Walkers and travellers who want larger negatives than 35 mm film gives need a folding camera that lives in a coat pocket and is ready after one press of a button. It takes 16 frames of 4.5 × 6 cm on 120 roll film to ISO 732. The spools are up to 66.0 mm long and 25.0 mm across, with 5.2 mm end bores and a 10.2 × 2.7 mm driving slot. The user counts frames by the numbers printed on the backing paper, 19 mm from the film's centre line. Repairers must be able to exchange the shutter, so it mounts by the usual size 00 thread, M25 × 0.5.

The camera is carried in dust and strong sun, and people grip it by whatever sticks out.

We are an instrument maker with general machining, presswork, gear cutting, grinding, plastics moulding and assembly. Outside suppliers offer castings, forgings, optics, springs, rubber, textiles, leather goods, electronics, fasteners and surface finishing.

| Need | Target or limit |
|---|---|
| Yearly volume | 20,000 |
| Folded size over everything | 145 × 105 × 45 mm |
| Mass without film | at most 550 g |
| Lens | f/5.6 or faster |
| Nearest focus | 1.2 m or less |
| Shutter times | 1/10 s to 1/250 s |
| Lens square to film, camera held any way up | within 0.2° |
| Push on the opened lens, along its axis | stays open at 5 N |
| Closing push on the outer edge of the opened front | stays open at 20 N |
| Finger force | release 5 N, cocking 10 N at most |
| Light | no fogging after 30 min in direct sun |
| Works cost | at most €110 |

---

**What the pocket allows**

The film sets the width and height. A 66 mm spool, its bearings and two walls lead to a body 78 mm wide. Two 25 mm spools with a 42 mm frame between them lead to 121 mm of height, with the spool centres 88 mm apart.

Thickness is the hard limit. A rigid lens tube would put the front of the focus ring about 52 mm ahead of the seam and the rivet heads on the back 16 mm behind it. That is 68 mm against 45, so the lens has to fold away.

A lens panel pulled out by hand along rails would fold as small, but it needs a second movement after the button. I therefore use a hinged bed with two jointed struts, and springs that open everything together.

**A short lens keeps the bed short**

A 56 mm f/4.5 triplet puts the iris about 49 mm from the film. A 75 mm lens of the same form would need it about 17 mm further out. If the bed and strut feet grow with it, the spools move apart by as much and the folded height goes from 129 to about 146 mm, over the limit. The short lens wins, at the price of darker corners.

Moving the whole lens to focus at 1 m takes about 56²/944 = 3.3 mm of travel on a folding panel. Unscrewing only the front glass takes 0.48 mm: 348° on a 0.5 mm thread. That needs no slide, which also serves the cost aim.

**One casting holds film and linkage**

The gate, film rails, spool bearings, bed hinge and strut pivots decide whether the lens faces the film. They all sit in one die-cast inner box, so their relation doesn't depend on joined sheets. Aluminium A380 suits the mass limit; zinc would weigh about 2.4 times as much. The casting asks for 1.5° of draft and even walls, and its pivot holes are drilled and reamed afterwards.

Two drawn shells of 0.6 mm DC01 steel cover it. Their 2.4 mm edge radius is four thicknesses. Felt 1 mm thick lies in 0.8 mm gaps under the seam at the ends, and more felt closes the spool chambers off from the bellows well.

**Struts that lock past straight**

Each strut has a lower link of 28.6 mm and an upper link of 32.2 mm between pivots. Opened, the knee stands 0.31 mm past the straight line. A 20 N closing push at the bed's edge, 58.5 mm from the hinge, acts on struts with a 28 mm lever: 20 × 58.5/28 = 42 N, or 21 N each. That presses the knees further onto their stops, as long as the eccentrics described below leave them past straight.

Two extension springs open the bed and hold the knees. With 0.5 mm wire, 2.1 mm mean diameter and 55 coils, each has a rate of 1.2 N/mm. It pulls 6.3 N open and about 14 N folded.

The links are 1 mm S355 steel, embossed and chromed. An erecting arm riveted to each lower link carries the lens board, and a slotted lever keyed to each upper link steers it upright. The board's ground studs have 0.03 mm of play in their holes and slots, as have the pins of knees, feet and bed hinge in their holes. A slotted eccentric on each arm, with 0.3 mm of throw, sets the board parallel at assembly.

**Two rings make one exposure**

The 00 mount calls for a leaf shutter at the lens. Three spring-steel blades hang on a closing ring and are swung by an opening ring. Cocking turns both rings together, so the blades stay shut. On release the opening ring runs first. The closing ring follows after pushing a toothed sector aside, which drives two wheels and a rocking pallet. A cam on the speed ring limits how far the sector drops back, and so sets the delay.

Each drive spring pulls 0.28 N/mm × 5.4 mm = 1.5 N when cocked. At the cocking finger that is 1.5 × (11.5 + 15)/25.5 = 1.6 N before friction.

Cost decides the shutter case. Turned from 45 mm brass bar it would start as nearly 200 g of metal, most of it cut away. Die-cast zinc brings the grip pattern, posts and slots with it, and only the neck needs turning and threading.

**Moving and flattening the film**

A key enters the slot of the take-up spool, and a coil spring gripping a fixed hub stops the knob turning back. A sprung pin holds one end of each spool and pulls out 4.5 mm for loading. A 0.3 mm spring-steel plate presses the film on its rails with about 3 N.

**How the pieces are made at 20,000 a year**

- Links, brackets, levers, blades and rings are blanked, which asks for simple bends and holes clear of them. Fitted slots are shaved. The struts' pivot holes are reamed, at knee and foot through link and arm together, and so are the bed's hinge holes after painting.
- The sector is moulded from steel powder with its teeth and pins in one.
- Pivots, rivets and studs are cold-headed, and ground where a joint turns on them. Lens cells, knobs and threaded rings are turned from brass.
- The bellows is a lining, card ribs and leather, cemented together and folded.
- We buy lens elements, film spools, dowel pins, small rivets, grooved pins and standard screws.

**Order of assembly**

1. Fit stop studs, spring anchors, rollers, winder and spool bearings to the inner box, then the bellows.
2. Build the linkage with its lens board, put it in and hook on the springs.
3. Add the catch, front shell, button and bed.
4. Build the shutter separately, clamp it to the board from behind and fit the rear lens cell.
5. Load the spools, then hang the back, glue on the remaining leather and fit the folding finder.

**Check against the brief**

- Film: met for spools (5 mm pins, a 9.8 × 2.5 mm key, and sprung pins that give way for 66.0 mm), the 56 × 42 mm gate and frame numbers. The strip joining the pressure plate's lugs would cover 3.2 mm of its 10 mm window, right across the number line, so the window is punched through that strip too. This leaves 2 mm of plate between the window and the slots round the lugs; the plate's press on the film is to be tested.
- Shutter mount: met, M25 × 0.5, clamped by a ring that is reached through the gate.
- Volume: the processes suit 20,000 a year.
- Folded size: met, 129.4 × 92.7 × 40.8 mm with the finder flat.
- Mass: about 450 g by estimate, to be weighed.
- Lens: met, f/4.5. The corners get an estimated 31% of the centre's light at full aperture, to be tested.
- Nearest focus: the scale ends at 1 m; to be tested.
- Shutter times: the slow end is an estimated 1/8 s, to be tested. The fast end is missed. The pallet stays engaged at every setting, so the top speed is about 1/100 s and must be marked so until a test shows more. For 1/250 s the pallet must hang on a small lever instead of its fixed post, so that the speed ring can swing it clear of the star wheel at the fast end; the room for this beside the nearest screw pillar is still to be checked. The model that follows doesn't have this lever yet, which holds up its release. Stronger drive springs may be needed too, which would raise the cocking and release forces. There is no B or T.
- Squareness: missed in some positions. Stud play alone allows about 0.15° (0.03 mm over 11.2 mm), and 0.1 mm of play in knees, feet and bed hinge would add up to 0.4°. Reamed holes and ground pins therefore hold these three to the studs' 0.03 mm, at some cost. They still add about 0.4° × 0.03/0.1 = 0.12°, which makes 0.27° in all. A light spring on each side must also keep the board's studs at one side of their play against the shutter's weight, again at some cost. Its force, and a place where it clears the folding linkage, have to be worked out. The model lacks these springs, and this too holds up its release. They would leave about 0.12°, to be measured with the camera held every way up.
- Push on the lens: an estimated 7 N on the axis, to be tested. A push low on the shutter has more leverage.
- Push on the bed: the knees lock under it as drawn, but not surely once set. An eccentric's shift of 0.1 mm, 7.5 mm from the foot, moves the knee 0.1 × 28.6/7.5 = 0.38 mm, more than its 0.31 mm past straight. The setting needs a limit that keeps the knee past straight, or the board needs its own adjuster; then to be tested at 20 N.
- Finger force: cocking 1.6 N before friction, release an estimated 2.3 N, both to be tested.
- Light: not shown. Panchromatic film sees red, and the red window has no cover in the model. One must be added, then tested in direct sun.
- Grip: missed at the spool knobs and the latch. A pin leaves its spool at 0.48 N/mm × (2.6 + 1.9) mm = 2.2 N, and the camera weighs 4.4 N. Gripping the latch lengthwise pushes its thumb piece, which frees the back after 2 mm, at about 0.85 N/mm × (2 + 2) mm = 3.4 N. Each knob and the latch need a lock, not in the model yet. The finder's hold is still to be worked out.
- Dust: not shown; the shutter case is open at its lever notches, so a dust test must tell whether they need seals.
- Opening by one press: provided by the catch and springs, to be tested.
- Cost: not costed. Front-glass focusing, the cast shutter case and the blanked linkage serve it.

design.py (build123d, millimetres) builds the pieces and their assembly, and ends with product, the parts list, where each made piece names the folder of its shop programs. Its other words: bodies: what moves as one, the first standing still; joins: how the copies of a body hold; joints: a tree, each at 0 in the pose drawn; flexible: thin and springy; stops: copies that meet at the end of a range; loops: pins that close a linkage; couples: gears, screws, belts and cables; followers: pushed along until they touch; springs: their two ends; order: each copy with the way it comes from, and how far; show: about six seconds of the product at work; stands: false if it is held, hung or bolted down; set: formed after fitting; along: threaded on before the wire is fixed; pushed: stays until it is moved on; slings: cloth or cord fast to two bodies; bends: pressed aside as the other moves; yearly: how many are made in a year; spec: the ratings, loads, sizes and flows of such a product. Part 1 of 3:

FILE: design.py
"""Self-erecting folding camera for 16 frames on 120 film, with a two-ring leaf shutter. Drawn open and cocked."""
from functools import cache
from math import acos, asin, atan2, cos, degrees, dist, hypot, pi, radians, sin, tan

from build123d import *


def polar(radius, angle, centre=(0, 0)):
    return centre[0] + radius * cos(radians(angle)), centre[1] + radius * sin(radians(angle))


def seen_from(origin, point):
    return point[0] - origin[0], point[1] - origin[1]


def heading(origin, point):
    return degrees(atan2(point[1] - origin[1], point[0] - origin[0]))


def apex(a, from_a, b, from_b):
    """The point at these distances from a and b that lies left of the line from a to b."""
    span = dist(a, b)
    return polar(from_a, heading(a, b) + degrees(acos((from_a**2 + span**2 - from_b**2) / (2 * from_a * span))), a)


PLAY, RING_PLAY, BACK_PLAY, DOWEL_FIT = 0.1, 0.15, 0.2, 0.02

# Body. Places are (x, z) from where the lens axis crosses the seam; Y sizes count from the middle.
LENGTH, DEPTH = 121, 31
WIDTH = 78  # takes a 120 spool
SKIN, LEATHER, SEAM, BORDER = 0.6, 0.4, 0.6, 2.5
STRAIGHT, END_ARC, END_R, EDGE_R = 40, 32, 4, 2.4
SIDE_Y, BOX_Y, WELL_Y, CHAMBER_Y = WIDTH / 2, (WIDTH - PLAY) / 2 - SKIN, 36.7, 36.1
WELL_TOP, WELL_BOTTOM, WELL_BACK, WALL, DRAFT = 30, -35, 11.6, 1.2, 1.5
GATE, FILM_X = (56, 42), 13.1  # 4.5 x 6 frame
BOX_X = SIDE_Y - BOX_Y - DEPTH / 2
SPOOL_Z, BOSS_D = 44, 17.4
TAKE_UP, SUPPLY, SIDES = (0, -SPOOL_Z), (0, SPOOL_Z), (-1, 1)
SPOOL_L, SPOOL_D, SPOOL_BORE = 65.8, 25, 5.2  # 120 spool to ISO 732
KEY, KEY_COLLAR_D, KEY_COLLAR, KEY_L, KEY_FLATS, KEY_FLATS_Z = (9.8, 2.5, 2.2), 11, 3.4, 13.5, 4, 9.3  # fits the spool's slot
SEAL_T, SEAL_GAP, END_SEAL_X, END_SEAL_W, WELL_SEALS, WELL_SEAL_W = 1, 0.8, -1.6, 9, (32.5, -37.6), 2.4  # felt, squeezed by a fifth
END_BAR = [(END_SEAL_X + side * END_SEAL_W / 2, LENGTH / 2 - SKIN - SEAL_GAP - down) for side, down in ((-1, 1.5), (1, 1.2), (1, 0), (-1, 0))]
ROLLERS, ROLLER_D, ROLLER_WALL, AXLE_D = [(FILM_X - 1.5, z) for z in (-32.5, 32.5)], 3, 0.4, 2
SHELL_SCREW, CATCH, CATCH_HOLE_D = (-10.8, -28.3), (-11.3, 26.7), 4
CATCH_SEAT_Y, CATCH_TRAVEL, TONGUE, BUTTON_D, BUTTON_Y = 37.6, 2, (1.5, 0.8), 3, 35.6
BUTTON_SPRING, BUTTON_SPRING_X = 8, 7
WINDOW_Y, WINDOW_D = -19, 10  # over the paper's row of 16 numbers
PLATE_T, PLATE_LUG, PLATE_RIVETS = 0.3, 8, [(-20, -36.5), (20, -36.5)]
HINGE_R, HINGE_L, HINGE_LEAF = 1.65, 40, 5.5
AXIS = LENGTH / 2 + 2 * HINGE_R
LATCH_L, LATCH_W, LATCH_GAP, LATCH_H, LATCH_RAMP = 61, 10.5, 1.7, 5, 13
THUMB_L, THUMB_Z, THUMB_H = 5, 0.8, 2.2
LATCH_POSTS, LATCH_POST_D, LATCH_TRAVEL, LATCH_SPRING = [(-2.4, -20), (-2.4, 20)], 3.2, 2.5, 12
LATCH_STUD, LATCH_STUD_D, LATCH_TENON_D = (2.1, 0), 2, 1.4
LATCH_TAP, LATCH_DRILL = 2.5, 3.1  # depths
SCREW_D, SCREW_PITCH, SCREW_HOLE, SCREW_HEAD = 1.6, 0.35, 1.8, 3.2  # M1.6
KNOB_D, KNOB_Y, CUP_D, CUP_DEPTH = 18, 39.8, 16, 1.1
PIN_D, PIN_BODY_D, STEM_D, STEM_M, STEM_THREAD, BUSH_D, KNOB_RECESS = 5, 7, 3, 2.5, 2.5, 9, 3.2
PIN_TIP_Y, PIN_L, KNOB_SPRING, KNOB_PULL = 31, 3.5, 7.4, 4.5  # the pull lets a spool slide off its other bearing
WINDER_Y, WINDER_H, WINDER_RECESS, SET_SCREW_D, SET_SCREW_Z = 39.3, 7.1, 2.8, 2, 4.9
HUB_D, HUB_Y, CLUTCH_WIRE, CLUTCH_L = 12, 42, 0.5, 2.6
CLUTCH_D = HUB_D + CLUTCH_WIRE - 0.3  # wound smaller than the hub
CLUTCH_TAIL, TAIL_L, TAIL_HOLE = (-CLUTCH_D / 2, 0), 2, 0.55
FINDER_W, FINDER_RIVET_D, SIGHT_T, WASHER_GAP, SHIM_T, SHIM_W = 29, 2, 0.8, 0.5, 1, 8
FINDER_SCREWS, FINDER_PIVOTS = [(-6, -4.5), (-6, 4.5)], [(-8, 4.9), (8, 3.8)]

# Bed and linkage
HINGE, SHOULDER = (-13, -29), (-8.5, 14)
FOOT, KNEE, ARM_RIVET, ARM_EYE, STOP = (-52.5, -28), (-32, -8), (-48.5, -24), (-37, -8.5), (-57, -22)
TRUNNION, GUIDE, GUIDE_ANGLE, GUIDE_RUN = (-37.5, -9), (-32.5, -19), 102, 6
BED_L, BED_W, BED_TAIL, BED_RIM, BED_LEDGE, BED_BELLY, BED_R = 58.5, 72.6, 3.6, -1.7, -4.3, -11.2, 1.8
LINK_W, LINK_T, ARM_T, EMBOSS, UPPER_ANGLE = 8, 1, 1.5, 0.25, 47
UPPER_Y, LOWER_Y, ARM_Y, LEVER_Y, FLANGE_Y = 34.3, 32.25, 30.5, 29.4, 27.6  # inner faces
HEAD_D, PIVOT_D, KNEE_D, STUD_D, TENON_D, RIVET_D, BED_PIN_D = 6, 3, 3.6, 3.5, 2, 1.2, 1.5
STUD_PLAY = 0.03  # ground studs and pins in reamed holes keep the lens board from rocking
SHUT = 90.5  # the bed can go a little past shut, so that the catch drops in
SHUT_FOOT = polar(dist(HINGE, FOOT), heading(HINGE, FOOT) - SHUT, HINGE)
FOLD = heading(SHOULDER, apex(SHOULDER, dist(SHOULDER, KNEE), SHUT_FOOT, dist(FOOT, KNEE))) - heading(SHOULDER, KNEE)
LUG_L, LUG_W, STOP_ANGLE = 9, 4, 73
STOP_STUD = polar(LUG_L, STOP_ANGLE, SHOULDER)
LUG = polar(LUG_L, STOP_ANGLE - FOLD - degrees(asin((HEAD_D + LUG_W + 0.5) / 2 / LUG_L)), SHOULDER)
BED_SPRING, ANCHOR_D, ANCHOR_HEAD = 36.5, 1.6, 2.8
ANCHOR = (LUG[0], LUG[1] - LUG_W / 2 - BED_SPRING - ANCHOR_HEAD / 2)
LEVER_SQUARE, LINK_SQUARE = 2.5, KNEE_D + PLAY
KNEE_SQUARES = [(LEVER_SQUARE + 0.02, -LINK_T), (LINK_SQUARE + 0.08, UPPER_Y - LEVER_Y - LINK_T)]  # across, z
STOP_HEAD_H, STOP_SLOT_W, STOP_SLOT_ANGLE = 1.5, 0.6, 60
THROW, STOP_SINK = 0.3, 0.4
STOP_TENON = polar(THROW, STOP_SLOT_ANGLE + 90, seen_from(FOOT, STOP))  # from the foot
BOARD_X, LIP_W, BELLOWS_WALL = -33, 14, 0.5
BELLOWS_GAP = 0.3  # its front is squeezed by a quarter
PLEATS = [(-32, 42, 31), (-28, 48, 38), (-23, 44, 32.5), (-18, 52, 39.5), (-14, 47, 34), (-9.5, 54, 43),  # x, width, height
          (-5, 49, 37), (-0.5, 56, 46), (4, 52, 40), (8, 58.5, 48), (WELL_BACK, 57, 43)]

# Shutter. Z counts forward from the lens board; angles count from the top toward the far side.
CASE_D, CASE_BORE, LEDGE_D, CASE_BACK, CASE_FRONT, WAVES, WAVE_PITCH = 45, 42.6, 41, 2, 10, 30, 1.3
MOUNT_D, MOUNT_HOLE, NECK, FINE = 25, 25.1, 4.5, 0.5  # size 00 mount, M25 x 0.5
COLLAR_D, APERTURE, TUBE_D, NOSE_D, FRONT_CELL_D, REAR_CELL_D = 27, 12, 19, 18, 16, 20
FLOOR_Z, SEPARATOR_Z, PIN_Z, SEAT_Z, BLADE_Z, PLATE_Z, DECK_Z, SPRING_Z = 3, 3.5, 3.8, 4.1, 4.13, 4.55, 5.35, 6.25
OPENER_Z, CLOSER_Z, LEVER_TOP, BRIDGE_Z, RING_T, FOIL, LAYER = 7.15, 8.05, 8.85, 9, 0.8, 0.1, 0.15
SPEED_T, RIM_TEETH, COVER_Z, RETAINER_Z, TUBE_END = 1.5, 120, 11.9, 12.5, 14.3
FOCUS_Z, FOCUS_D, FOCUS_L = 14.5, 25.4, 4.3
CELL_RIM_D, FRONT_SEAT, REAR_SEAT, FOCUS_SCREWS, FOCUS_SCREW_Z = 20, -2.3, 5.8, (85, 172), 2
# A 56 mm f/4.5 triplet: flint 620/364 between two dense crowns 620/603. Diameter, clear diameter, edge, front and rear radius (hollow if negative)
FRONT_GLASS, MIDDLE_GLASS, REAR_GLASS = (13.8, 12.8, 3, 17.1, 51), (15.3, 11.8, 3.2, -30.1, -18.6), (15.8, 14, 0.8, -140, 25.9)
KEYWAY_W, MOUNT_KEYWAY, NOSE_KEYWAY = 2.5, (11.5, 0, -NECK), (7, COVER_Z, TUBE_END)  # floor radius, from, to
FOCUS_TURN, FOCUS_SET, DISTANCES = 348, 57, (1000, 10, 6, 4, 3, 2, 1.5, 1.2, 1)  # metres
STOP_PIN_ANGLE, STOP_PIN_Z, STOP_PIN_DEPTH = FOCUS_SET + 6, 1.6, 1.9
TICK_D, TICK_DEPTH, NICK_L = 1, 0.12, 0.7
TICKS = [polar((FOCUS_D + TICK_D) / 2 - TICK_DEPTH, FOCUS_SET - FOCUS_TURN / metres) for metres in DISTANCES]
NICKS = [polar((FOCUS_D + TICK_D) / 2 - 2 * TICK_DEPTH, a) for a in range(0, 360, 5)]
RETAINER_D, RETAINER_L, NOTCH_W, NOTCH_DEPTH = 29.5, 2.4, 1.5, 0.8
PILLAR_D, PILLARS, SPANNER_HOLES = 3.4, [polar(19.5, a) for a in (40, 160, 280)], [polar(10.7, a) for a in (90, 270)]
LEAF_ANGLES, LEAF_R, IRIS_PIN_R, IRIS_LEAD, IRIS_TURN, LEAF_SWING = range(40, 400, 60), 16.2, 15.2, 16, 26, 17
LEAF_POSTS, IRIS_PINS = [polar(LEAF_R, a) for a in LEAF_ANGLES], [polar(IRIS_PIN_R, a + IRIS_LEAD) for a in LEAF_ANGLES]
LEAF_SLOT = [seen_from((LEAF_R, 0), polar(IRIS_PIN_R, IRIS_LEAD + turn)) for turn in (0, IRIS_TURN)]
LEAF_SLOT[1] = polar(hypot(*LEAF_SLOT[1]), heading((0, 0), LEAF_SLOT[1]) - LEAF_SWING)
IRIS_TICKS = (0, 10.4, 17.2, 22, IRIS_TURN)  # f/4.5, 5.6, 8, 11 and 16
BLADE_ANGLES, BLADE_R, DRIVE_R, STROKE = (30, 150, 270), 15, 11.5, 18
BLADE_PINS = [polar(BLADE_R, a) for a in BLADE_ANGLES]
DRIVE_PINS = [polar(DRIVE_R, a - STROKE / 2) for a in BLADE_ANGLES]
RING_R, LAND_R, COCK_ANGLE, RELEASE_ANGLE, RELEASE_TURN, FINGER_W, FINGER_R = 13, 14, 50, 120, 12, 2.4, 25.5
RELEASE, TOOTH, RELEASE_PIN = polar(18.5, RELEASE_ANGLE), polar(RING_R, 100), polar(16.2, 128)
MODULE, SHIFT, SECTOR_TEETH, WHEEL_TEETH, PINION_TEETH, STAR_TEETH = 0.3, 0.3, 52, 26, 8, 14
SECTOR, SECTOR_TURN, SECTOR_PIN, SPEED_TURN = polar(17, 246), 20, polar(19.7, 246), 120
WHEEL = apex(SECTOR, MODULE * (SECTOR_TEETH + PINION_TEETH) / 2, (0, 0), 16.7)
STAR = apex(WHEEL, MODULE * (WHEEL_TEETH + PINION_TEETH) / 2, (0, 0), 17.3)
PALLET = apex(STAR, 4.6, (0, 0), 18)
SECTOR_ANGLE = heading(SECTOR, WHEEL) + SECTOR_TURN / 2
CAM_PIN = polar(5.5, SECTOR_ANGLE, SECTOR)
SPEED_STEP = 24  # halves the sector's run, from 1/8 s; the pallet stays in, so the top speed is 1/100 s where 1/250 is meant; no slow gear, B or T
SECTOR_RESERVE = 4  # of its turn is never lifted out, so that it holds the closing ring in spite of play and backlash
SPEED_BORE, SPEED_PLAY, SPEED_SEAT_Z = 18.7, 0.04, CASE_FRONT - PLAY  # a close fit keeps the cam from wandering
SPEED_MARK, MARK_DEPTH = polar(21, 20), 0.4
SPEED_TICKS = [heading((0, 0), SPEED_MARK) + turn for turn in range(0, SPEED_TURN + 1, SPEED_STEP)]
DOWEL_D, POST_D, ARBOR_HOLE, SEAT_D, SEAT_L, WHEEL_T, RELEASE_T, PALLET_T = 1, 1.4, 1, 1.4, 0.9, 0.5, 1.5, 1.5
DRIVE_SPRING, LEVER_SPRING = 13, 6  # fitted lengths
SPRING_RUNS = [(DRIVE_PINS[0], 116, DRIVE_SPRING), (BLADE_PINS[2], 14, DRIVE_SPRING),  # pin, way of the pull, length
               (RELEASE_PIN, 198, LEVER_SPRING), (SECTOR_PIN, 346, LEVER_SPRING)]
SPRING_POSTS = [polar(length + DOWEL_D, way, pin) for pin, way, length in SPRING_RUNS]


def outline(*corners):
    """A face from corners (x, y), or (x, y, radius) where they are rounded."""
    with BuildSketch() as face:
        Polygon(*[c[:2] for c in corners], align=None)
        for x, y, radius in (c for c in corners if len(c) == 3):
            fillet(face.vertices().sort_by_distance((x, y))[0], radius)
    return face.sketch


def strip(thickness, radius, *points):
    """The section of a bent sheet, along its middle line."""
    with BuildSketch() as face:
        with BuildLine():
            FilletPolyline(*points, radius=radius + thickness / 2)
        trace(line_width=thickness)
    return face.sketch


def teeth(count, shift):
    """A 20 degree involute gear with a tooth along +x."""
    base, root, tip = (MODULE * r for r in (count / 2 * cos(radians(20)), count / 2 + shift - 1.25, count / 2 + shift + 1))
    involute = lambda angle: tan(angle) - angle
    half = lambda r: degrees((pi / 2 - 0.1 + 2 * shift * tan(radians(20))) / count + involute(radians(20)) - involute(acos(min(base / r, 1))))
    radii = (root, (root + tip) / 2, tip)
    with BuildSketch() as tooth:
        with BuildLine():
            left, right = (ThreePointArc(*[polar(r, side * half(r)) for r in radii]) for side in (1, -1))
            Line(left @ 1, right @ 1)
            Polyline(left @ 0, (root - 0.2, 0), right @ 0)
        make_face()
    with BuildSketch() as face:
        Circle(root + 0.01)
        with PolarLocations(0, count):
            add(tooth.sketch)
    return face.sketch


def spots(diameter, *centres, mode=Mode.SUBTRACT):
    with Locations(*centres or [(0, 0)]):
        Circle(diameter / 2, mode=mode)


def bar(a, b, width, mode=Mode.ADD):
    SlotCenterPoint(((a[0] + b[0]) / 2, (a[1] + b[1]) / 2), b, width, mode=mode)


def pad(diameter, start, end, *centres, plane=Plane.XY, taper=0, mode=Mode.ADD):
    """Round bosses between two heights over a plane."""
    with BuildSketch(plane.offset(start)) as face:
        spots(diameter, *centres, mode=Mode.ADD)
    extrude(face.sketch, end - start, taper=taper, mode=mode)


def bore(diameter, start, end, *centres, plane=Plane.XY):
    pad(diameter, start, end, *centres, plane=plane, mode=Mode.SUBTRACT)


def turned(*profile):
    """A round piece from its half section (diameter, z)."""
    with BuildPart() as piece:
        with BuildSketch(Plane.XZ):
            add(outline(*[(d / 2, *rest) for d, *rest in profile]))
        revolve(axis=Axis.Z)
    return piece.part


def tube(outside, inside, length):
    return turned((inside, 0), (outside, 0), (outside, length), (inside, length))


# Body

def side_view(inset=0):
    with BuildSketch() as face:
        Rectangle(2 * DEPTH, LENGTH - 2 * inset)
        for x in (END_ARC - DEPTH / 2, DEPTH / 2 - END_ARC):
            with Locations((x, 0)):
                SlotCenterToCenter(2 * STRAIGHT, 2 * (END_ARC - inset), rotation=90, mode=Mode.INTERSECT)
        rows = face.vertices().group_by(Axis.Y)
        fillet(rows[0] + rows[-1], END_R - inset)
    return face.sketch


@cache
def hull(inset):
    with BuildPart() as solid:
        extrude(Plane.XZ * side_view(inset), SIDE_Y - inset, both=True)
        fillet(solid.faces().filter_by(Plane.XZ).edges(), EDGE_R - inset)
    return solid.part


def pan(side):
    """The drawn shell on one side of the seam, notched round the spool fittings."""
    with BuildPart() as shell:
        add(hull(0))
        add(hull(SKIN), mode=Mode.SUBTRACT)
        split(bisect_by=Plane((side * SEAM / 2, 0, 0), z_dir=(side, 0, 0)))
        bore(BOSS_D + 0.4, -WIDTH, WIDTH, TAKE_UP, SUPPLY, plane=Plane.XZ)
    return shell.part


def make_front_shell():
    with BuildPart() as shell:
        add(pan(-1))
        with Locations((-DEPTH / 2, 0, (WELL_TOP + WELL_BOTTOM) / 2)):
            Box(4, 2 * (SIDE_Y - EDGE_R), WELL_TOP - WELL_BOTTOM, mode=Mode.SUBTRACT)
        bore(CATCH_HOLE_D, -WIDTH, WIDTH, CATCH, plane=Plane.XZ)
        bore(SCREW_HOLE, -WIDTH, WIDTH, SHELL_SCREW, plane=Plane.XZ)
        bore(SCREW_HOLE, SPOOL_Z, LENGTH, *LATCH_POSTS)
        bore(SCREW_HOLE, -WIDTH, 0, *FINDER_SCREWS, plane=Plane.XZ)
    return shell.part


def make_back():
    with BuildPart() as back:
        add(pan(1))
        bore(WINDOW_D, 0, DEPTH, (WINDOW_Y, 0), plane=Plane.YZ)
        bore(RIVET_D + PLAY, 0, DEPTH, *PLATE_RIVETS, plane=Plane.YZ)
        bore(LATCH_TENON_D, SPOOL_Z, LENGTH, LATCH_STUD)
    return back.part


def well_view(grow):
    """The well from the side; its floor dips in front of the lower spool to clear the bed's tail."""
    top, back = WELL_TOP - 0.7 + grow, WELL_BACK + grow
    return outline((BOX_X, WELL_TOP + grow), (BOX_X, WELL_BOTTOM - 0.1 - grow), (-11.1 + grow * 0.4, WELL_BOTTOM - grow, 1 + grow),
                   (-5.9 + grow * 0.4, -29.75 - grow, 13 - grow), (back, -top, 0.8 + grow), (back, top, 0.8 + grow))


def drafted_room(half_width, draft):
    """The room between two side walls; it widens toward the back by the draft."""
    rear = half_width + 2 * DEPTH * tan(radians(draft))
    with BuildPart() as room:
        extrude(outline((BOX_X, -half_width), (BOX_X + 2 * DEPTH, -rear), (BOX_X + 2 * DEPTH, rear), (BOX_X, half_width)), LENGTH, both=True)
    return room.part


def well_form():
    with BuildPart() as well:
        extrude(Plane.XZ * well_view(0), WIDTH, both=True)
        add(drafted_room(WELL_Y, -DRAFT), mode=Mode.INTERSECT)
        fillet(well.edges().filter_by(lambda edge: abs(edge.center().Y) > 1 and edge.center().X > BOX_X + PLAY), 0.7)
        with BuildSketch(Plane.YZ.offset(WELL_BACK)), Locations(*[(side * 30, WELL_TOP - 0.5) for side in SIDES]):  # two ribs stop the bed's rim
            Rectangle(3, 3.2)
        extrude(amount=HINGE[0] + BED_RIM - BED_L * cos(radians(SHUT)) + PLAY - WELL_BACK, taper=1, mode=Mode.SUBTRACT)
    return well.part


def inner_box_casting():
    with BuildPart() as box:
        for inset, keep in ((0, Keep.BOTTOM), (BACK_PLAY, Keep.TOP)):  # the back swings over the rear half
            with BuildPart() as half:
                extrude(Plane.XZ * side_view(SIDE_Y - BOX_Y + inset), BOX_Y - inset, both=True)
                chamfer(half.faces().filter_by(Plane.XZ).edges(), 1.1 - inset / 2)
                split(bisect_by=Plane.YZ.offset(-SEAM / 2), keep=keep)
        add(drafted_room(CHAMBER_Y, DRAFT), mode=Mode.SUBTRACT)
        extrude(Plane.XZ * well_view(WALL), WELL_Y + 0.4, both=True)
        fillet(box.edges(Select.NEW).filter_by(lambda edge: edge.center().X > BOX_X + PLAY), 0.6)
        with Locations(*[(BOX_X, 0, z) for z in WELL_SEALS]):  # grooves for the felt
            Box(SEAL_GAP + 1, 2 * WELL_Y, WELL_SEAL_W + 2.2, align=(Align.MIN, Align.CENTER, Align.CENTER))
            fillet(box.edges(Select.NEW).filter_by(Axis.Y).group_by(Axis.X)[-1], 0.6)
            Box(2 * SEAL_GAP - PLAY, 2 * WELL_Y, WELL_SEAL_W + 0.2, mode=Mode.SUBTRACT)
        for side in SIDES:  # end bars tie the side walls and carry the felt under the seam
            extrude(Plane.XZ * outline(*[(x, side * z) for x, z in END_BAR]), WELL_Y, both=True)
        with BuildSketch(Plane.XY.offset(SPOOL_Z)):
            for x, y in LATCH_POSTS:
                bar((x, y), (BOX_X, y), SCREW_HEAD + 0.4)
        extrude(amount=DEPTH, mode=Mode.SUBTRACT)
        add(well_form(), mode=Mode.SUBTRACT)
        with BuildSketch(Plane.YZ.offset(FILM_X)):  # film rails
            with GridLocations(GATE[0] + 3.4, 0, 2, 1):
                SlotOverall(54, 2.6, rotation=90)
        extrude(amount=-1)
        with BuildSketch(Plane.YZ):
            RectangleRounded(*GATE, 1)
        extrude(amount=DEPTH, mode=Mode.SUBTRACT)
        pad(BOSS_D, BOX_Y - BACK_PLAY, SIDE_Y, TAKE_UP, plane=Plane.XZ)
        pad(BOSS_D, -SIDE_Y, BACK_PLAY - BOX_Y, TAKE_UP, SUPPLY, plane=Plane.XZ)
        pad(HUB_D, -HUB_Y, -SIDE_Y, TAKE_UP, plane=Plane.XZ)
        fillet(box.edges(Select.LAST).sort_by(Axis.Y)[0], 0.5)
        bore(CATCH_HOLE_D, CATCH_SEAT_Y, WIDTH, CATCH, plane=Plane.XZ)
        with Locations((CATCH[0], -BOX_Y, CATCH[1]), *[(CATCH[0] - n * TONGUE[0], BOX_Y, CATCH[1]) for n in range(3)]):
            Box(TONGUE[0] + 2 * PLAY, 6, TONGUE[1] + 2 * PLAY, mode=Mode.SUBTRACT)
    return box.part

def make_inner_box():
    with BuildPart() as box:
        add(inner_box_casting())
        for side, diameter, centre in box_holes():
            bore(diameter, -side * (CHAMBER_Y - 1), -side * WIDTH, centre, plane=Plane.XZ)
    return box.part


def box_holes():
    """Side, diameter and place of each hole that is drilled in the inner box."""
    both = [(SCREW_D, SHELL_SCREW), (BED_PIN_D - DOWEL_FIT, HINGE), (STUD_D, SHOULDER), (PIVOT_D, STOP_STUD), (ANCHOR_D, ANCHOR), *[(AXLE_D - 0.03, at) for at in ROLLERS]]
    near = [(BUSH_D, TAKE_UP), (CUP_D, SUPPLY)]
    far = [(PIN_D + PLAY, TAKE_UP), (BUSH_D, SUPPLY), (BUTTON_D + PLAY, CATCH), *[(SCREW_D, at) for at in FINDER_SCREWS]]
    return [(-1, *hole) for hole in both + near] + [(1, *hole) for hole in both + far]

def side_cover(*holes):
    with BuildPart() as cover:
        with BuildSketch():
            add(side_view(BORDER))
            split(bisect_by=Plane.YZ.offset(-2), keep=Keep.BOTTOM)
            spots(BOSS_D + 1, TAKE_UP, SUPPLY)
            for diameter, centre in holes:
                spots(diameter, centre)
        extrude(amount=LEATHER / 2, both=True)
    return cover.part


def make_near_cover():
    return side_cover((CATCH_HOLE_D + 0.4, CATCH), (SCREW_HEAD + 0.2, SHELL_SCREW))


def make_far_cover():
    with BuildPart() as cover:
        add(side_cover((HEAD_D + 0.4, CATCH), (SCREW_HEAD + 0.2, SHELL_SCREW)))
        with Locations((FINDER_SCREWS[0][0], 0)):
            Box(SHIM_W + 0.4, FINDER_W, 1, mode=Mode.SUBTRACT)
    return cover.part


def make_back_side_cover():
    return side_cover()


def face_cover(start):
    """Leather on the curved face, from a height up to the end."""
    with BuildPart() as cover:
        with BuildSketch(Plane.XZ):
            add(side_view(-LEATHER))
            add(side_view(), mode=Mode.SUBTRACT)
            top = [polar(r, 35, (DEPTH / 2 - END_ARC, STRAIGHT)) for r in (2 * END_ARC, END_ARC - 2)]
            bottom = [(x, -z) for x, z in top[::-1]] if start is None else [(0, start), (DEPTH, start)]
            Polygon(*top, *bottom, align=None, mode=Mode.INTERSECT)
        extrude(amount=SIDE_Y - BORDER, both=True)
    return cover.part


def make_upper_cover():
    return face_cover(WELL_TOP + 1.7)


def make_lower_cover():
    return face_cover(1.7 - WELL_BOTTOM)


def make_back_cover():
    with BuildPart() as cover:
        add(face_cover(None))
        bore(WINDOW_D + 1, 0, DEPTH, (WINDOW_Y, 0), plane=Plane.YZ)
        bore(2.4, 0, DEPTH, *PLATE_RIVETS, plane=Plane.YZ)
    return cover.part


def make_hinge_leaf():
    knuckle = HINGE_L / 4
    with BuildPart() as leaf:
        with BuildSketch(Plane.XZ):
            Circle(HINGE_R)
            spots(2 * (HINGE_R - SKIN))
            Rectangle(3, 3, align=(Align.MAX, Align.MIN), mode=Mode.SUBTRACT)
            with Locations((0, HINGE_R)):
                Rectangle(HINGE_LEAF, SKIN, align=Align.MAX)
        extrude(amount=HINGE_L / 2, both=True)
        with Locations((0, -knuckle / 2, 0), (0, 1.5 * knuckle, 0)):
            Box(2 * HINGE_R + 0.2, knuckle + 0.2, 5, mode=Mode.SUBTRACT)
    return leaf.part


def make_hinge_pin():
    return rivet(AXLE_D, HINGE_L + 2 * PLAY)


def latch_bar_casting():
    half = [(LATCH_L / 2, LATCH_GAP), (LATCH_L / 2, THUMB_Z + THUMB_H, 1), (LATCH_L / 2 - LATCH_RAMP, LATCH_H, 30)]
    with BuildPart() as latch:
        extrude(Plane.YZ * outline(*half, *[(-y, *rest) for y, *rest in half[::-1]]), LATCH_W / 2, both=True)
        fillet(latch.faces().filter_by(Plane.YZ).edges().filter_by_position(Axis.Z, LATCH_GAP + PLAY, 2 * LATCH_H), 0.8)
        pad(LATCH_POST_D, 0, LATCH_GAP, *LATCH_POSTS)
    return latch.part


def make_latch_bar():
    with BuildPart() as latch:
        add(latch_bar_casting())
        bore(SCREW_D, 0, LATCH_TAP, *LATCH_POSTS)
        bore(SCREW_D - SCREW_PITCH, 0, LATCH_DRILL, *LATCH_POSTS)
    return latch.part


def make_latch_slide():
    """Only its thumb piece shows; the hook's ramp lets the back snap shut."""
    stud, edge, thumb = LATCH_STUD[0], LATCH_W / 2, -LATCH_L / 2 - LATCH_TRAVEL - THUMB_L / 2
    with BuildPart() as slide:
        with BuildSketch(Plane.XY.offset(THUMB_Z)), Locations((0, thumb)):
            Rectangle(LATCH_W, THUMB_L)
        extrude(amount=THUMB_H)
        fillet(slide.edges().filter_by(Axis.Y).group_by(Axis.Z)[-1], 1.2)
        with BuildSketch():
            add(outline((-edge, thumb - 0.5), (edge, thumb - 0.5), (edge, 28, 1), (-edge, 28, 1)))
            for x, y in LATCH_POSTS:
                bar((x, y - PLAY), (x, y - LATCH_TRAVEL), LATCH_POST_D + 2 * PLAY, Mode.SUBTRACT)
            with Locations(LATCH_POSTS[1]):
                Rectangle(1.6, LATCH_POST_D / 2 + LATCH_SPRING, align=(Align.CENTER, Align.MAX), mode=Mode.SUBTRACT)
            add(outline((stud - 1.4, 1.5, 0.5), (stud + 1.05, 1.5, 0.5), (stud + 1.05, -1), (stud + 1.4, -1), (edge + 1, 1.8), (edge + 1, -4), (stud - 1.4, -4, 0.5)), mode=Mode.SUBTRACT)
        extrude(amount=LATCH_GAP - 2 * PLAY)
        extrude(Plane.XZ * outline((edge - 1, 0), (edge, 0), (edge, 0.4)), LATCH_L, both=True, mode=Mode.SUBTRACT)  # leads the back's rim under
        bore(0.8, 0, LATCH_H, *[(side * (edge + 0.2), thumb + n) for side in SIDES for n in range(-2, 3)])
    return slide.part


def make_latch_stud():
    return turned((0, -SKIN), (LATCH_TENON_D, -SKIN), (LATCH_TENON_D, 0), (LATCH_STUD_D, 0), (LATCH_STUD_D, 1.4, 0.2), (0, 1.4))


def make_pressure_plate():  # four long lugs press it on the film with about 3 N
    face, foot = PLATE_T / 2, DEPTH / 2 - SKIN - FILM_X - PLATE_T / 2
    with BuildPart() as plate:
        with BuildSketch(Plane.YZ):
            RectangleRounded(62, 48, 2)
            with GridLocations(2 * PLATE_RIVETS[1][0], 2 * PLATE_LUG + 18, 2, 2):
                RectangleRounded(4.6, 20, 0.3, mode=Mode.SUBTRACT)
        extrude(amount=PLATE_T)
        with BuildSketch(*[Plane.XZ.offset(y) for y, _ in PLATE_RIVETS]):
            add(strip(PLATE_T, 2, (foot, -39), (foot, -34), (face, -PLATE_LUG), (face, PLATE_LUG), (foot, 34), (foot, 39)))
        extrude(amount=1.6, both=True)
        bore(WINDOW_D, 0, DEPTH, (WINDOW_Y, 0), plane=Plane.YZ)  # through the lugs' strip too
        bore(RIVET_D + PLAY, 0, DEPTH, *PLATE_RIVETS, plane=Plane.YZ)
    return plate.part


def make_light_seal():  # lies under the seam at each end of the body
    with BuildPart() as seal:
        with BuildSketch():
            with Locations((END_SEAL_X, 0)):
                Rectangle(END_SEAL_W, 2 * CHAMBER_Y + 1)
            spots(SCREW_HEAD, *LATCH_POSTS)
        extrude(amount=SEAL_T)
    return seal.part


def make_well_seal():  # shuts the spool chambers off from the well
    with BuildPart() as seal:
        Box(WELL_SEAL_W, 2 * WELL_Y, SEAL_T)
    return seal.part


def make_red_window():
    return tube(WINDOW_D + 4, 0, 0.5)


# Film transport

def make_roller():
    return tube(ROLLER_D, ROLLER_D - 2 * ROLLER_WALL, 2 * CHAMBER_Y + 0.6)


def make_roller_axle():
    return tube(AXLE_D, 0, 2 * (BOX_Y - BACK_PLAY))


def make_spool_cup():
    inner = SPOOL_L / 2 - BOX_Y
    tip = PIN_TIP_Y - BOX_Y
    return turned((0, tip), (PIN_D - 1, tip), (PIN_D, tip + 0.5), (PIN_D, inner), (8, inner), (8, -2.1), (CUP_D - 0.6, -2.1), (CUP_D + 0.08, -1.8), (CUP_D + 0.08, 0),
                  (BOSS_D, 0), (BOSS_D, 0.9), (BOSS_D - 0.6, 1.2), (15.4, 1.2), (14.4, 0.7), (14.4, -CUP_DEPTH), (0, -CUP_DEPTH))


def knob_body():
    tip = PIN_TIP_Y - KNOB_Y
    steps = [point for n in range(4) for point in ((KNOB_D - 1.5 * n, 1.2 + 0.8 * n), (KNOB_D - 1.5 * n - 0.5, 1.45 + 0.8 * n), (KNOB_D - 1.5 * n - 1.5, 1.45 + 0.8 * n))]
    return turned((0, tip), (2, tip), (STEM_M, tip + 0.25), (STEM_M, tip + STEM_THREAD), (1.9, tip + STEM_THREAD), (1.9, tip + PIN_L), (STEM_D, tip + PIN_L), (STEM_D, 0), (KNOB_D - 0.6, 0), (KNOB_D, 0.3),
                  *steps[:-1], (10.4, 3.85), (9.8, 4.15), (0, 4.15))


def make_spool_knob():
    with BuildPart() as knob:
        add(knob_body())
        add(tube(BUSH_D, STEM_D, KNOB_RECESS), mode=Mode.SUBTRACT)
    return knob.part


def make_knob_bush():  # pressed in from inside, so that its flange takes the pull
    end, flange, cap = PIN_TIP_Y + KNOB_PULL - SIDE_Y, CHAMBER_Y + 0.25 - SIDE_Y, PIN_TIP_Y + PIN_L + KNOB_SPRING - SIDE_Y
    return turned((PIN_BODY_D + PLAY, end), (11, end), (11, flange), (BUSH_D + 0.06, flange), (BUSH_D + 0.06, 0), (BUSH_D - 0.4, 0.3), (BUSH_D - 0.4, cap + 0.6),
                  (STEM_D + PLAY, cap + 0.6), (STEM_D + PLAY, cap), (PIN_BODY_D + PLAY, cap))


def make_spool_pin():  # its shoulder brakes the spool
    shoulder, end = SPOOL_L / 2 - PIN_TIP_Y, PIN_L + KNOB_SPRING - KNOB_PULL
    return turned((STEM_M, 0), (PIN_D - 1, 0), (PIN_D, 0.5), (PIN_D, shoulder), (PIN_BODY_D, shoulder), (PIN_BODY_D, end), (PIN_D, end), (PIN_D, PIN_L), (STEM_M, PIN_L))


def make_winding_key():
    with BuildPart() as key:
        Box(*KEY, align=(Align.CENTER, Align.CENTER, Align.MAX))
        pad(KEY_COLLAR_D, 0, KEY_COLLAR)
        pad(PIN_D, 0, KEY_L)
        with Locations((0, 0, KEY_FLATS_Z)), GridLocations(KEY_FLATS + 1, 0, 2, 1):
            Box(1, PIN_D, KEY_L, align=(Align.CENTER, Align.CENTER, Align.MIN), mode=Mode.SUBTRACT)
    return key.part


def make_winding_knob():
    with BuildPart() as knob:
        add(turned((HUB_D + 1.6, 0), (KNOB_D, 0), (KNOB_D, WINDER_H - 0.6), (KNOB_D - 1.2, WINDER_H), (PIN_D + PLAY, WINDER_H), (PIN_D + PLAY, WINDER_RECESS), (HUB_D + 1.6, WINDER_RECESS)))
        bore(TAIL_HOLE, WINDER_RECESS, WINDER_RECESS + TAIL_L, CLUTCH_TAIL)
        bore(SET_SCREW_D, 0, KNOB_D, (0, SET_SCREW_Z), plane=Plane.YZ)
    return knob.part


def make_one_way_spring():  # wound left-handed, it grips the hub when the knob is turned clockwise
    with BuildPart() as spring:
        add(tube(CLUTCH_D + CLUTCH_WIRE, CLUTCH_D - CLUTCH_WIRE, CLUTCH_L))
        pad(CLUTCH_WIRE - 0.02, CLUTCH_L, CLUTCH_L + TAIL_L, CLUTCH_TAIL)
    return spring.part


def make_spool():
    with BuildPart() as spool:
        pad(11.5, 0, SPOOL_L / 2)
        pad(SPOOL_D, 31.4, SPOOL_L / 2)
        bore(SPOOL_BORE, 23, SPOOL_L / 2)
        with Locations((0, 0, SPOOL_L / 2)):
            Box(10.2, 2.7, 5, mode=Mode.SUBTRACT)
        mirror(about=Plane.XY)
    return spool.part


# Finder

def make_finder_shim():  # lifts the finder over the leather
    with BuildPart() as shim:
        with BuildSketch():
            with Locations((FINDER_SCREWS[0][0], 0)):
                RectangleRounded(SHIM_W, FINDER_W - 1, 1)
            spots(SCREW_HOLE, *FINDER_SCREWS)
        extrude(amount=SHIM_T)
    return shim.part


def make_finder_base():
    wall = FINDER_W / 2 + SKIN / 2
    with BuildPart() as base:
        extrude(Plane.YZ * strip(SKIN, SKIN, (-wall, 7.9), (-wall, SKIN / 2), (wall, SKIN / 2), (wall, 7.9)), 12.5, both=True)
        fillet(base.edges().filter_by(Axis.Y).group_by(Axis.Z)[-1], 2)
        bore(FINDER_RIVET_D + PLAY, -FINDER_W, FINDER_W, *FINDER_PIVOTS, plane=Plane.XZ)
        bore(SCREW_HOLE, 0, SKIN, *FINDER_SCREWS)
    return base.part


def finder_frame(pivot, height, window):
    """A frame with two ears. Upright, its foot stands on the base; folded, its ears do."""
    wall, web, reach = (FINDER_W - SIGHT_T) / 2 - WASHER_GAP, -3.4, pivot - SKIN
    with BuildPart() as frame:
        extrude(Pos(Z=SKIN) * strip(SIGHT_T, SIGHT_T, (4, -wall), (web, -wall), (web, wall), (4, wall)), height)
        extrude(Plane.XZ * outline((-4, 0), (-2, 0), (-2, SKIN), (reach, SKIN, reach), (reach, pivot + 3.5, 0.5), (-2, pivot + 3.5), (-2, 40), (-4, 40)), FINDER_W, both=True, mode=Mode.INTERSECT)
        bore(FINDER_RIVET_D + PLAY, -FINDER_W, FINDER_W, (0, pivot), plane=Plane.XZ)
        with BuildSketch(Plane.YZ):
            with Locations((0, 17)):
                RectangleRounded(*window, 0.6)
            with Locations((-wall, pivot + 3.5), (wall, pivot + 3.5)):
                Rectangle(2.6, 40, align=(Align.CENTER, Align.MIN))
        extrude(amount=-5, mode=Mode.SUBTRACT)
    return frame.part


def make_friction_washer():
    return tube(5, FINDER_RIVET_D, WASHER_GAP + PLAY)


def make_front_sight():
    return finder_frame(FINDER_PIVOTS[0][1], 28.5, (16, 21.5))


def make_rear_sight():
    return finder_frame(FINDER_PIVOTS[1][1], 20, (3, 4))


# Bed and linkage

@cache
def bed_form(inset):
    """The dished bed as a solid, open upward."""
    with BuildPart() as form:
        with BuildSketch(Plane.XY.offset(BED_LEDGE + inset)):
            with Locations(((BED_TAIL - BED_L) / 2, 0)):
                RectangleRounded(BED_L + BED_TAIL - 2 * inset, BED_W - 2 * inset, EDGE_R - inset)
        extrude(amount=10)
        fillet(form.edges().group_by(Axis.Z)[0], BED_R - inset)
        for z, fore, aft, width in ((BED_LEDGE, -56, -3, 61), (BED_BELLY, -52.5, -6, 48)):
            with BuildSketch(Plane.XY.offset(z + inset)):
                with Locations(((fore + aft) / 2, 0)):
                    RectangleRounded(aft - fore - 1.3 * inset, width - 0.9 * inset, 4 - inset / 2)
        loft(ruled=True)
        fillet(form.edges().group_by(Axis.Z)[0], BED_R - inset)
        ledge = form.faces().filter_by(Plane.XY).sort_by(Axis.Z)[1]
        fillet(ledge.inner_wires()[0].edges(), 0.9 + inset)
    return form.part


def make_bed():
    with BuildPart() as bed:
        add(bed_form(0))
        add(bed_form(SKIN), mode=Mode.SUBTRACT)
        extrude(Plane.XZ * outline((-70, BED_RIM), (-7, BED_RIM, 10), (-1.5, 2.2, 2), (1.2, 2.2), (BED_TAIL, BED_RIM - 0.5), (9, BED_RIM - 0.5), (9, 9), (-70, 9)), WIDTH, both=True, mode=Mode.SUBTRACT)
        bore(BED_PIN_D + STUD_PLAY, -WIDTH, WIDTH, plane=Plane.XZ)
        bore(HEAD_D + 0.6, -WIDTH, WIDTH, seen_from(HINGE, FOOT), plane=Plane.XZ)
    return bed.part


def make_bed_cover():
    with BuildPart() as cover:
        add(bed_form(-LEATHER))
        split(bisect_by=Plane.XY.offset(BED_LEDGE - 1.2), keep=Keep.BOTTOM)
        add(bed_form(0), mode=Mode.SUBTRACT)
    return cover.part


def make_bed_plate():
    """Stiffens the bed's floor and ends in the lip that the catch holds."""
    floor = BED_BELLY + SKIN + 0.25
    foot, crest = (-50.8, floor), (-57.5, -0.7)
    slope = heading(crest, foot)
    with BuildPart() as plate:
        extrude(Plane.XZ * strip(0.5, 0.5, (-11, floor), foot, crest, (-54.5, crest[1])), 10, both=True)
        half = [(-11, 9.5, 1), (-47, 9.5), (-49.5, LIP_W / 2), (-60, LIP_W / 2)]
        extrude(outline(*half, *[(x, -y, *r) for x, y, *r in half[::-1]]), 15, both=True, mode=Mode.INTERSECT)
        with BuildSketch(Plane.XZ.offset(LIP_W / 2)), Locations(polar(3.6, slope, crest)):  # room for the hook
            Rectangle(4, 1, rotation=slope)
        extrude(amount=-1.7, mode=Mode.SUBTRACT)
    return plate.part


def make_catch_bar():  # its hook laps the bed's lip by 1.2
    half, hook, seat, wall = TONGUE[0] / 2, -LIP_W / 2 - 0.4, BUTTON_SPRING + 0.28 - WELL_Y, WELL_Y - 0.2
    finger = [(BUTTON_SPRING_X + x, seat + y) for x, y in ((-0.55, 0), (-0.55, -5.5), (0.55, -5.5), (0.55, 0), (1.3, 0), (1.3, 2))]
    far = [(3.2, seat + 5), (3.2, wall), (1.8, wall), (1.8, BUTTON_Y), (half, BUTTON_Y), (half, BUTTON_Y + 2.6), (-half, BUTTON_Y + 2.6)]
    nose = [(-half, hook), (-2.95, hook), (-2.95, hook + 1.6), (-3.15, hook + 1.6), (-4.75, hook), (-4.75, hook - 2.5, 0.5), (-half, hook - 4)]
    with BuildPart() as catch:
        extrude(outline((-half, -CATCH_SEAT_Y), (half, -CATCH_SEAT_Y), (half, seat), *finger, *far, *nose), TONGUE[1] / 2, both=True)
    return catch.part


def make_button():
    head = SIDE_Y + CATCH_TRAVEL - BUTTON_Y
    return turned((1.75, 0), (BUTTON_D, 0), (BUTTON_D, head), (HEAD_D, head), (HEAD_D, head + 1), (HEAD_D - 1, head + 1.5), (0, head + 1.5), (0, 2.6), (1.75, 2.6))


def make_near_bracket():
    """Its horn stops the head of the eccentric."""
    floor, way = HINGE[1] + BED_LEDGE + SKIN - FOOT[1], heading(FOOT, STOP)
    touch = polar(HEAD_D / 2, way + 90, seen_from(FOOT, STOP))
    with BuildPart() as bracket:
        extrude(Plane.YZ * strip(LINK_T, 0.5, (8, 0.5), (floor + 0.5, 0.5), (floor + 0.5, 4.7)), 20, both=True)
        with BuildSketch():
            add(outline((-15.5, -6), (-4.5, -6), (-4.5, -2.8), (3.4, -2.8, 1), (3.4, 3, 2.8), (-2, 3, 1), (-3.4, 1.9), polar(-2.8, way, touch), polar(1.5, way, touch), (-9.5, 5.4, 1), (-15.5, -2, 1)))
            spots(TENON_D)
        extrude(amount=5, mode=Mode.INTERSECT)
    return bracket.part


def make_far_bracket():
    return mirror(make_near_bracket(), Plane.XY)


def embossed(panels):
    """A sheet with panels (face, depth, slope) pressed into it."""
    with BuildPart() as sheet:
        Box(LENGTH, LENGTH, LINK_T, align=(Align.CENTER, Align.CENTER, Align.MIN))
        for face, depth, slope in panels:
            extrude(offset(face, 0.3, mode=Mode.PRIVATE), -depth, taper=90 - slope)
            extrude(Pos(Z=LINK_T) * face, -depth, taper=90 - slope, mode=Mode.SUBTRACT)
    return sheet.part


def lower_link_faces():
    knee, way = seen_from(FOOT, KNEE), heading(FOOT, KNEE)
    edge = lambda across, z: (z / tan(radians(way)) - across / sin(radians(way)), z)
    with BuildSketch() as blank:
        add(outline((-18.7, -2.2, 0.8), (*edge(-LINK_W / 2, -2.2), 2), polar(LINK_W / 2, way - 90, knee), polar(LINK_W / 2, way + 90, knee), (*edge(LINK_W / 2, 10.5), 1), (-7.5, 10.5, 5)))
        spots(LINK_W, knee, mode=Mode.ADD)
        spots(HEAD_D, mode=Mode.ADD)
    with BuildSketch() as panel:
        add(outline((-13.6, 0, 0.5), edge(-2.6, 0), polar(2.6, way - 90, knee), polar(2.6, way + 90, knee), (*edge(2.6, 8.3), 1), (-6.3, 8.3, 1)))
        spots(10.6, knee)
        spots(8.4)
    toe = outline((-20.5, -6.5), (-6.8, 9, 3.5), (0, 9.4, 20), (12, 14), (-30, 20), (-30, -6.5))  # its edge is turned inward
    return blank.sketch, [(panel.sketch, EMBOSS, 45), (toe, 1.1, 30)]


def make_near_lower_link():
    blank, panels = lower_link_faces()
    with BuildPart() as link:
        add(embossed(panels))
        extrude(blank, 2 * LINK_T, both=True, mode=Mode.INTERSECT)
        bore(PIVOT_D + STUD_PLAY, -1, 2)
        bore(KNEE_D + STUD_PLAY, -1, 2, seen_from(FOOT, KNEE))
        bore(RIVET_D + PLAY, -1, 2, seen_from(FOOT, ARM_RIVET))
    return link.part


def make_far_lower_link():
    return mirror(make_near_lower_link(), Plane.XY)


def upper_link_faces():
    with BuildSketch() as blank:
        bar((0, 0), polar(dist(KNEE, SHOULDER), UPPER_ANGLE), LINK_W)
        bar(seen_from(KNEE, SHOULDER), seen_from(KNEE, LUG), LUG_W)
        spots(6.4, seen_from(KNEE, SHOULDER), mode=Mode.ADD)
    with BuildSketch() as panel:
        bar((0, 0), polar(26.5, UPPER_ANGLE), 5.2)
        spots(10.6)
    return blank.sketch, [(panel.sketch, EMBOSS, 45)]


def make_near_upper_link():
    blank, panels = upper_link_faces()
    with BuildPart() as link:
        add(embossed(panels))
        extrude(blank, 2 * LINK_T, both=True, mode=Mode.INTERSECT)
        Box(LINK_SQUARE, LINK_SQUARE, 4, mode=Mode.SUBTRACT)
        bore(TENON_D, -1, 2, seen_from(KNEE, SHOULDER))
        bore(1.2, -1, 2, seen_from(KNEE, LUG))
    return link.part


def make_far_upper_link():
    return mirror(make_near_upper_link(), Plane.XY)

def make_erecting_arm():
    knee, trunnion = seen_from(FOOT, KNEE), seen_from(FOOT, TRUNNION)
    with BuildPart() as arm:
        with BuildSketch():
            bar((0, 0), knee, 6.8)
            bar((0, 0), STOP_TENON, 6)
            bar(STOP_TENON, (4, 6), 6)
            bar((1, 3.5), trunnion, 6)
            spots(11, seen_from(FOOT, ARM_EYE), mode=Mode.ADD)
            spots(PIVOT_D + STUD_PLAY)
            spots(KNEE_D + STUD_PLAY, knee)
            spots(STUD_D, trunnion)
            spots(RIVET_D + PLAY, seen_from(FOOT, ARM_RIVET))
            spots(PIVOT_D, STOP_TENON)
        extrude(amount=ARM_T / 2, both=True)
        chamfer(arm.edges().filter_by(GeomType.CIRCLE).sort_by_distance(STOP_TENON)[:2], STOP_SINK)
    return arm.part

def make_guide_lever():
    """Keyed to the upper link by the knee pin; its slot steers the lens board and its tail takes the finger that folds the strut."""
    guide, shoulder = seen_from(KNEE, GUIDE), seen_from(KNEE, SHOULDER)
    belly = [polar(44, a, shoulder) for a in (229, 240, 250)]  # the tail ends short of the body
    with BuildPart() as lever:
        with BuildSketch():
            with BuildLine():
                Polyline((5.5, -9.3), (3, -9.4), (2.7, -7), (1.6, -4.5), (2.4, 0), (-2.4, 0), (-3.4, -2.4), (-5.5, -4.5), belly[0])
                ThreePointArc(*belly)
                ThreePointArc(belly[2], (12.3, -18.4), (14, -16.4))
                ThreePointArc((14, -16.4), (8.8, -13.6), (5.5, -9.3))
            make_face()
            spots(6, mode=Mode.ADD)
            Rectangle(LEVER_SQUARE, LEVER_SQUARE, mode=Mode.SUBTRACT)
            bar(polar(-0.3, GUIDE_ANGLE, guide), polar(GUIDE_RUN, GUIDE_ANGLE, guide), STUD_D, Mode.SUBTRACT)
        extrude(amount=LINK_T / 2, both=True)
    return lever.part


def tenon(diameter=TENON_D):
    """A rivet's end as set in sheet of the links' thickness."""
    return (0, -LINK_T - 0.5), (1.5 * diameter, -LINK_T - 0.5, 0.3), (1.5 * diameter, -LINK_T), (diameter, -LINK_T), (diameter, 0)


def dome(z, height):
    return (HEAD_D, z), (HEAD_D, z + 0.25), (HEAD_D - 1.6, z + height, 1.5), (0, z + height)


def make_foot_rivet():
    grip = LOWER_Y - LEVER_Y + 0.05
    return turned(*tenon(), (PIVOT_D, 0), (PIVOT_D, grip), *dome(grip, 0.65))


def make_knee_pin():
    grip = UPPER_Y - LEVER_Y
    with BuildPart() as pin:
        add(turned(*tenon(LEVER_SQUARE), (KNEE_D, 0), (KNEE_D, grip), *dome(grip, 0.8)))
        for size, z in KNEE_SQUARES:  # squares carry the torque
            with BuildSketch(Plane.XY.offset(z)):
                Rectangle(size, size)
            extrude(amount=LINK_T)
    return pin.part


def make_knee_washer():
    return tube(7, KNEE_D + PLAY, LINK_T)


def make_pivot_stud():
    return turned(*tenon(), (STUD_D - STUD_PLAY, 0), (STUD_D - STUD_PLAY, 3, 0.2), (0, 3))


def make_stop_stud():  # keeps the folded strut from flipping through; its shank is knurled
    return turned((0, -2.3), (HEAD_D, -2.3, 0.6), (HEAD_D, 0), (PIVOT_D + 0.08, 0), (PIVOT_D + 0.08, 1.8, 0.2), (0, 1.8))


def pan_screw(length):
    with BuildPart() as screw:
        add(turned((0, -length), (SCREW_D, -length), (SCREW_D, 0), (SCREW_HEAD, 0), (SCREW_HEAD, 1, 0.5), (0, 1)))
        with Locations((0, 0, 1)):
            Box(SCREW_HEAD, 0.4, 1, mode=Mode.SUBTRACT)
    return screw.part


def stop_head():
    return turned((0, 0), (HEAD_D, 0), (HEAD_D, STOP_HEAD_H, STOP_HEAD_H / 2), (0, STOP_HEAD_H))


def make_stop_eccentric():
    """Turning it sets the lens board parallel to the film; it is riveted tight, and its throw is too small to turn it back."""
    with BuildPart() as stop:
        add(stop_head())
        with Locations((0, THROW)):
            add(turned((0, -ARM_T), (PIVOT_D + 2 * STOP_SINK, -ARM_T), (PIVOT_D, STOP_SINK - ARM_T), (PIVOT_D, 0), (0, 0)))
        with Locations((0, 0, STOP_HEAD_H)):
            Box(HEAD_D, STOP_SLOT_W, STOP_HEAD_H, mode=Mode.SUBTRACT)
    return stop.part


def keyed_hole(diameter):  # its tongue lies in a keyway
    with BuildSketch() as hole:
        Circle(diameter / 2)
        with Locations((-diameter / 2, 0)):
            Rectangle(1.7, KEYWAY_W - PLAY, mode=Mode.SUBTRACT)
    return hole.sketch


def keyway(radius, start, end):
    with BuildPart() as groove:
        with BuildSketch(Plane.XY.offset(start)), Locations((-radius, 0)):
            Rectangle(3, KEYWAY_W, align=(Align.MAX, Align.CENTER))
        extrude(amount=end - start, taper=-0.6)
    return groove.part


def make_lens_board():
    wall = FLANGE_Y + LINK_T / 2
    trunnion, guide = (seen_from((BOARD_X, 0), p) for p in (TRUNNION, GUIDE))
    with BuildPart() as board:
        extrude(Pos(Z=-13) * strip(LINK_T, 0.5, (-1, -wall), (0.5, -wall), (0.5, wall), (-1, wall)), 17.5)
        with BuildSketch(Plane.YZ):
            add(outline((-24, -13), (24, -13), (24, 21.5, 4), (-24, 21.5, 4)))
            Circle(20)
            spots(TICK_D, *[(21.5 * tan(radians(a)), 21.5) for a in IRIS_TICKS])
        extrude(amount=LINK_T)
        with BuildSketch(Plane.XZ.offset(wall), Plane.XZ.offset(-wall)):
            add(outline((-1, 4.5), (-3.5, 4.5, 2.4), (-4.2, -3, 4), (-7.5, -7, 2), (-7.5, -11, 2), (-2, -21.5, 2), (5, -21.5, 1.5), (5, -14.5, 1), (-1, -14.5, 0.5)))
            spots(TENON_D, trunnion, guide)
        extrude(amount=LINK_T / 2, both=True)
        extrude(Plane.ZY * keyed_hole(MOUNT_HOLE), 2, both=True, mode=Mode.SUBTRACT)
    return board.part


def bellows_form(inset):
    with BuildPart() as form:
        for x, width, height in PLEATS:
            with BuildSketch(Plane.YZ.offset(x)):
                RectangleRounded(width - 2 * inset, height - 2 * inset, 2.5 - inset)
        loft(ruled=True)
    return form.part


def make_bellows():
    with BuildPart() as bellows:
        add(bellows_form(0))
        with BuildSketch(Plane.YZ.offset(WELL_BACK)):
            RectangleRounded(59, 49, 0.5)
        extrude(amount=-LEATHER)
        add(bellows_form(BELLOWS_WALL), mode=Mode.SUBTRACT)
        with BuildSketch(Plane.YZ.offset(PLEATS[0][0])):
            RectangleRounded(*PLEATS[0][1:], 2.5)
            spots(COLLAR_D)
        extrude(amount=LEATHER)
    return bellows.part


def make_bellows_plate():
    with BuildPart() as plate:
        with BuildSketch():
            RectangleRounded(PLEATS[0][2] - 0.6, PLEATS[0][1] - 0.6, 2.5)
            spots(COLLAR_D)
        extrude(amount=SKIN)
    return plate.part


# Shutter and lens

def make_retaining_ring():  # its spigot bears on the lens board, its flange on the bellows plate
    with BuildPart() as ring:
        add(tube(RETAINER_D, MOUNT_D, RETAINER_L))
        add(tube(COLLAR_D - PLAY, MOUNT_HOLE, RETAINER_L + SKIN + BELLOWS_GAP))
        with PolarLocations(0, 2, angular_range=180):
            Box(2 * RETAINER_D, NOTCH_W, 2 * NOTCH_DEPTH, mode=Mode.SUBTRACT)
    return ring.part


def wave_groove():  # one wave of the grip round the case; its crests are sharp
    r = CASE_D / 2
    with BuildPart() as groove:
        for n in range(3):
            with BuildSketch(Plane.XZ.rotated((0, 0, n * 180 / WAVES))):
                with Locations((0, n % 2 * 1.5)):
                    Polygon((r - 0.22, 0), (r + 0.1, -0.5), (r + 0.1, 0.5), align=None)
        loft(ruled=True)
    return groove.part


def case_body():
    return turned((REAR_CELL_D, -NECK), (MOUNT_D - 0.6, -NECK), (MOUNT_D, 0.3 - NECK), (MOUNT_D, 0), (COLLAR_D, 0), (COLLAR_D, CASE_BACK), (CASE_D, CASE_BACK), (CASE_D, CASE_FRONT),
                  (CASE_BORE + 0.4, CASE_FRONT), (CASE_BORE, SEPARATOR_Z), (LEDGE_D, SEPARATOR_Z), (LEDGE_D, FLOOR_Z), (APERTURE, FLOOR_Z), (APERTURE, CASE_BACK),
                  (REAR_CELL_D - FINE, CASE_BACK), (REAR_CELL_D - FINE, 0.5), (REAR_CELL_D, 0.5))
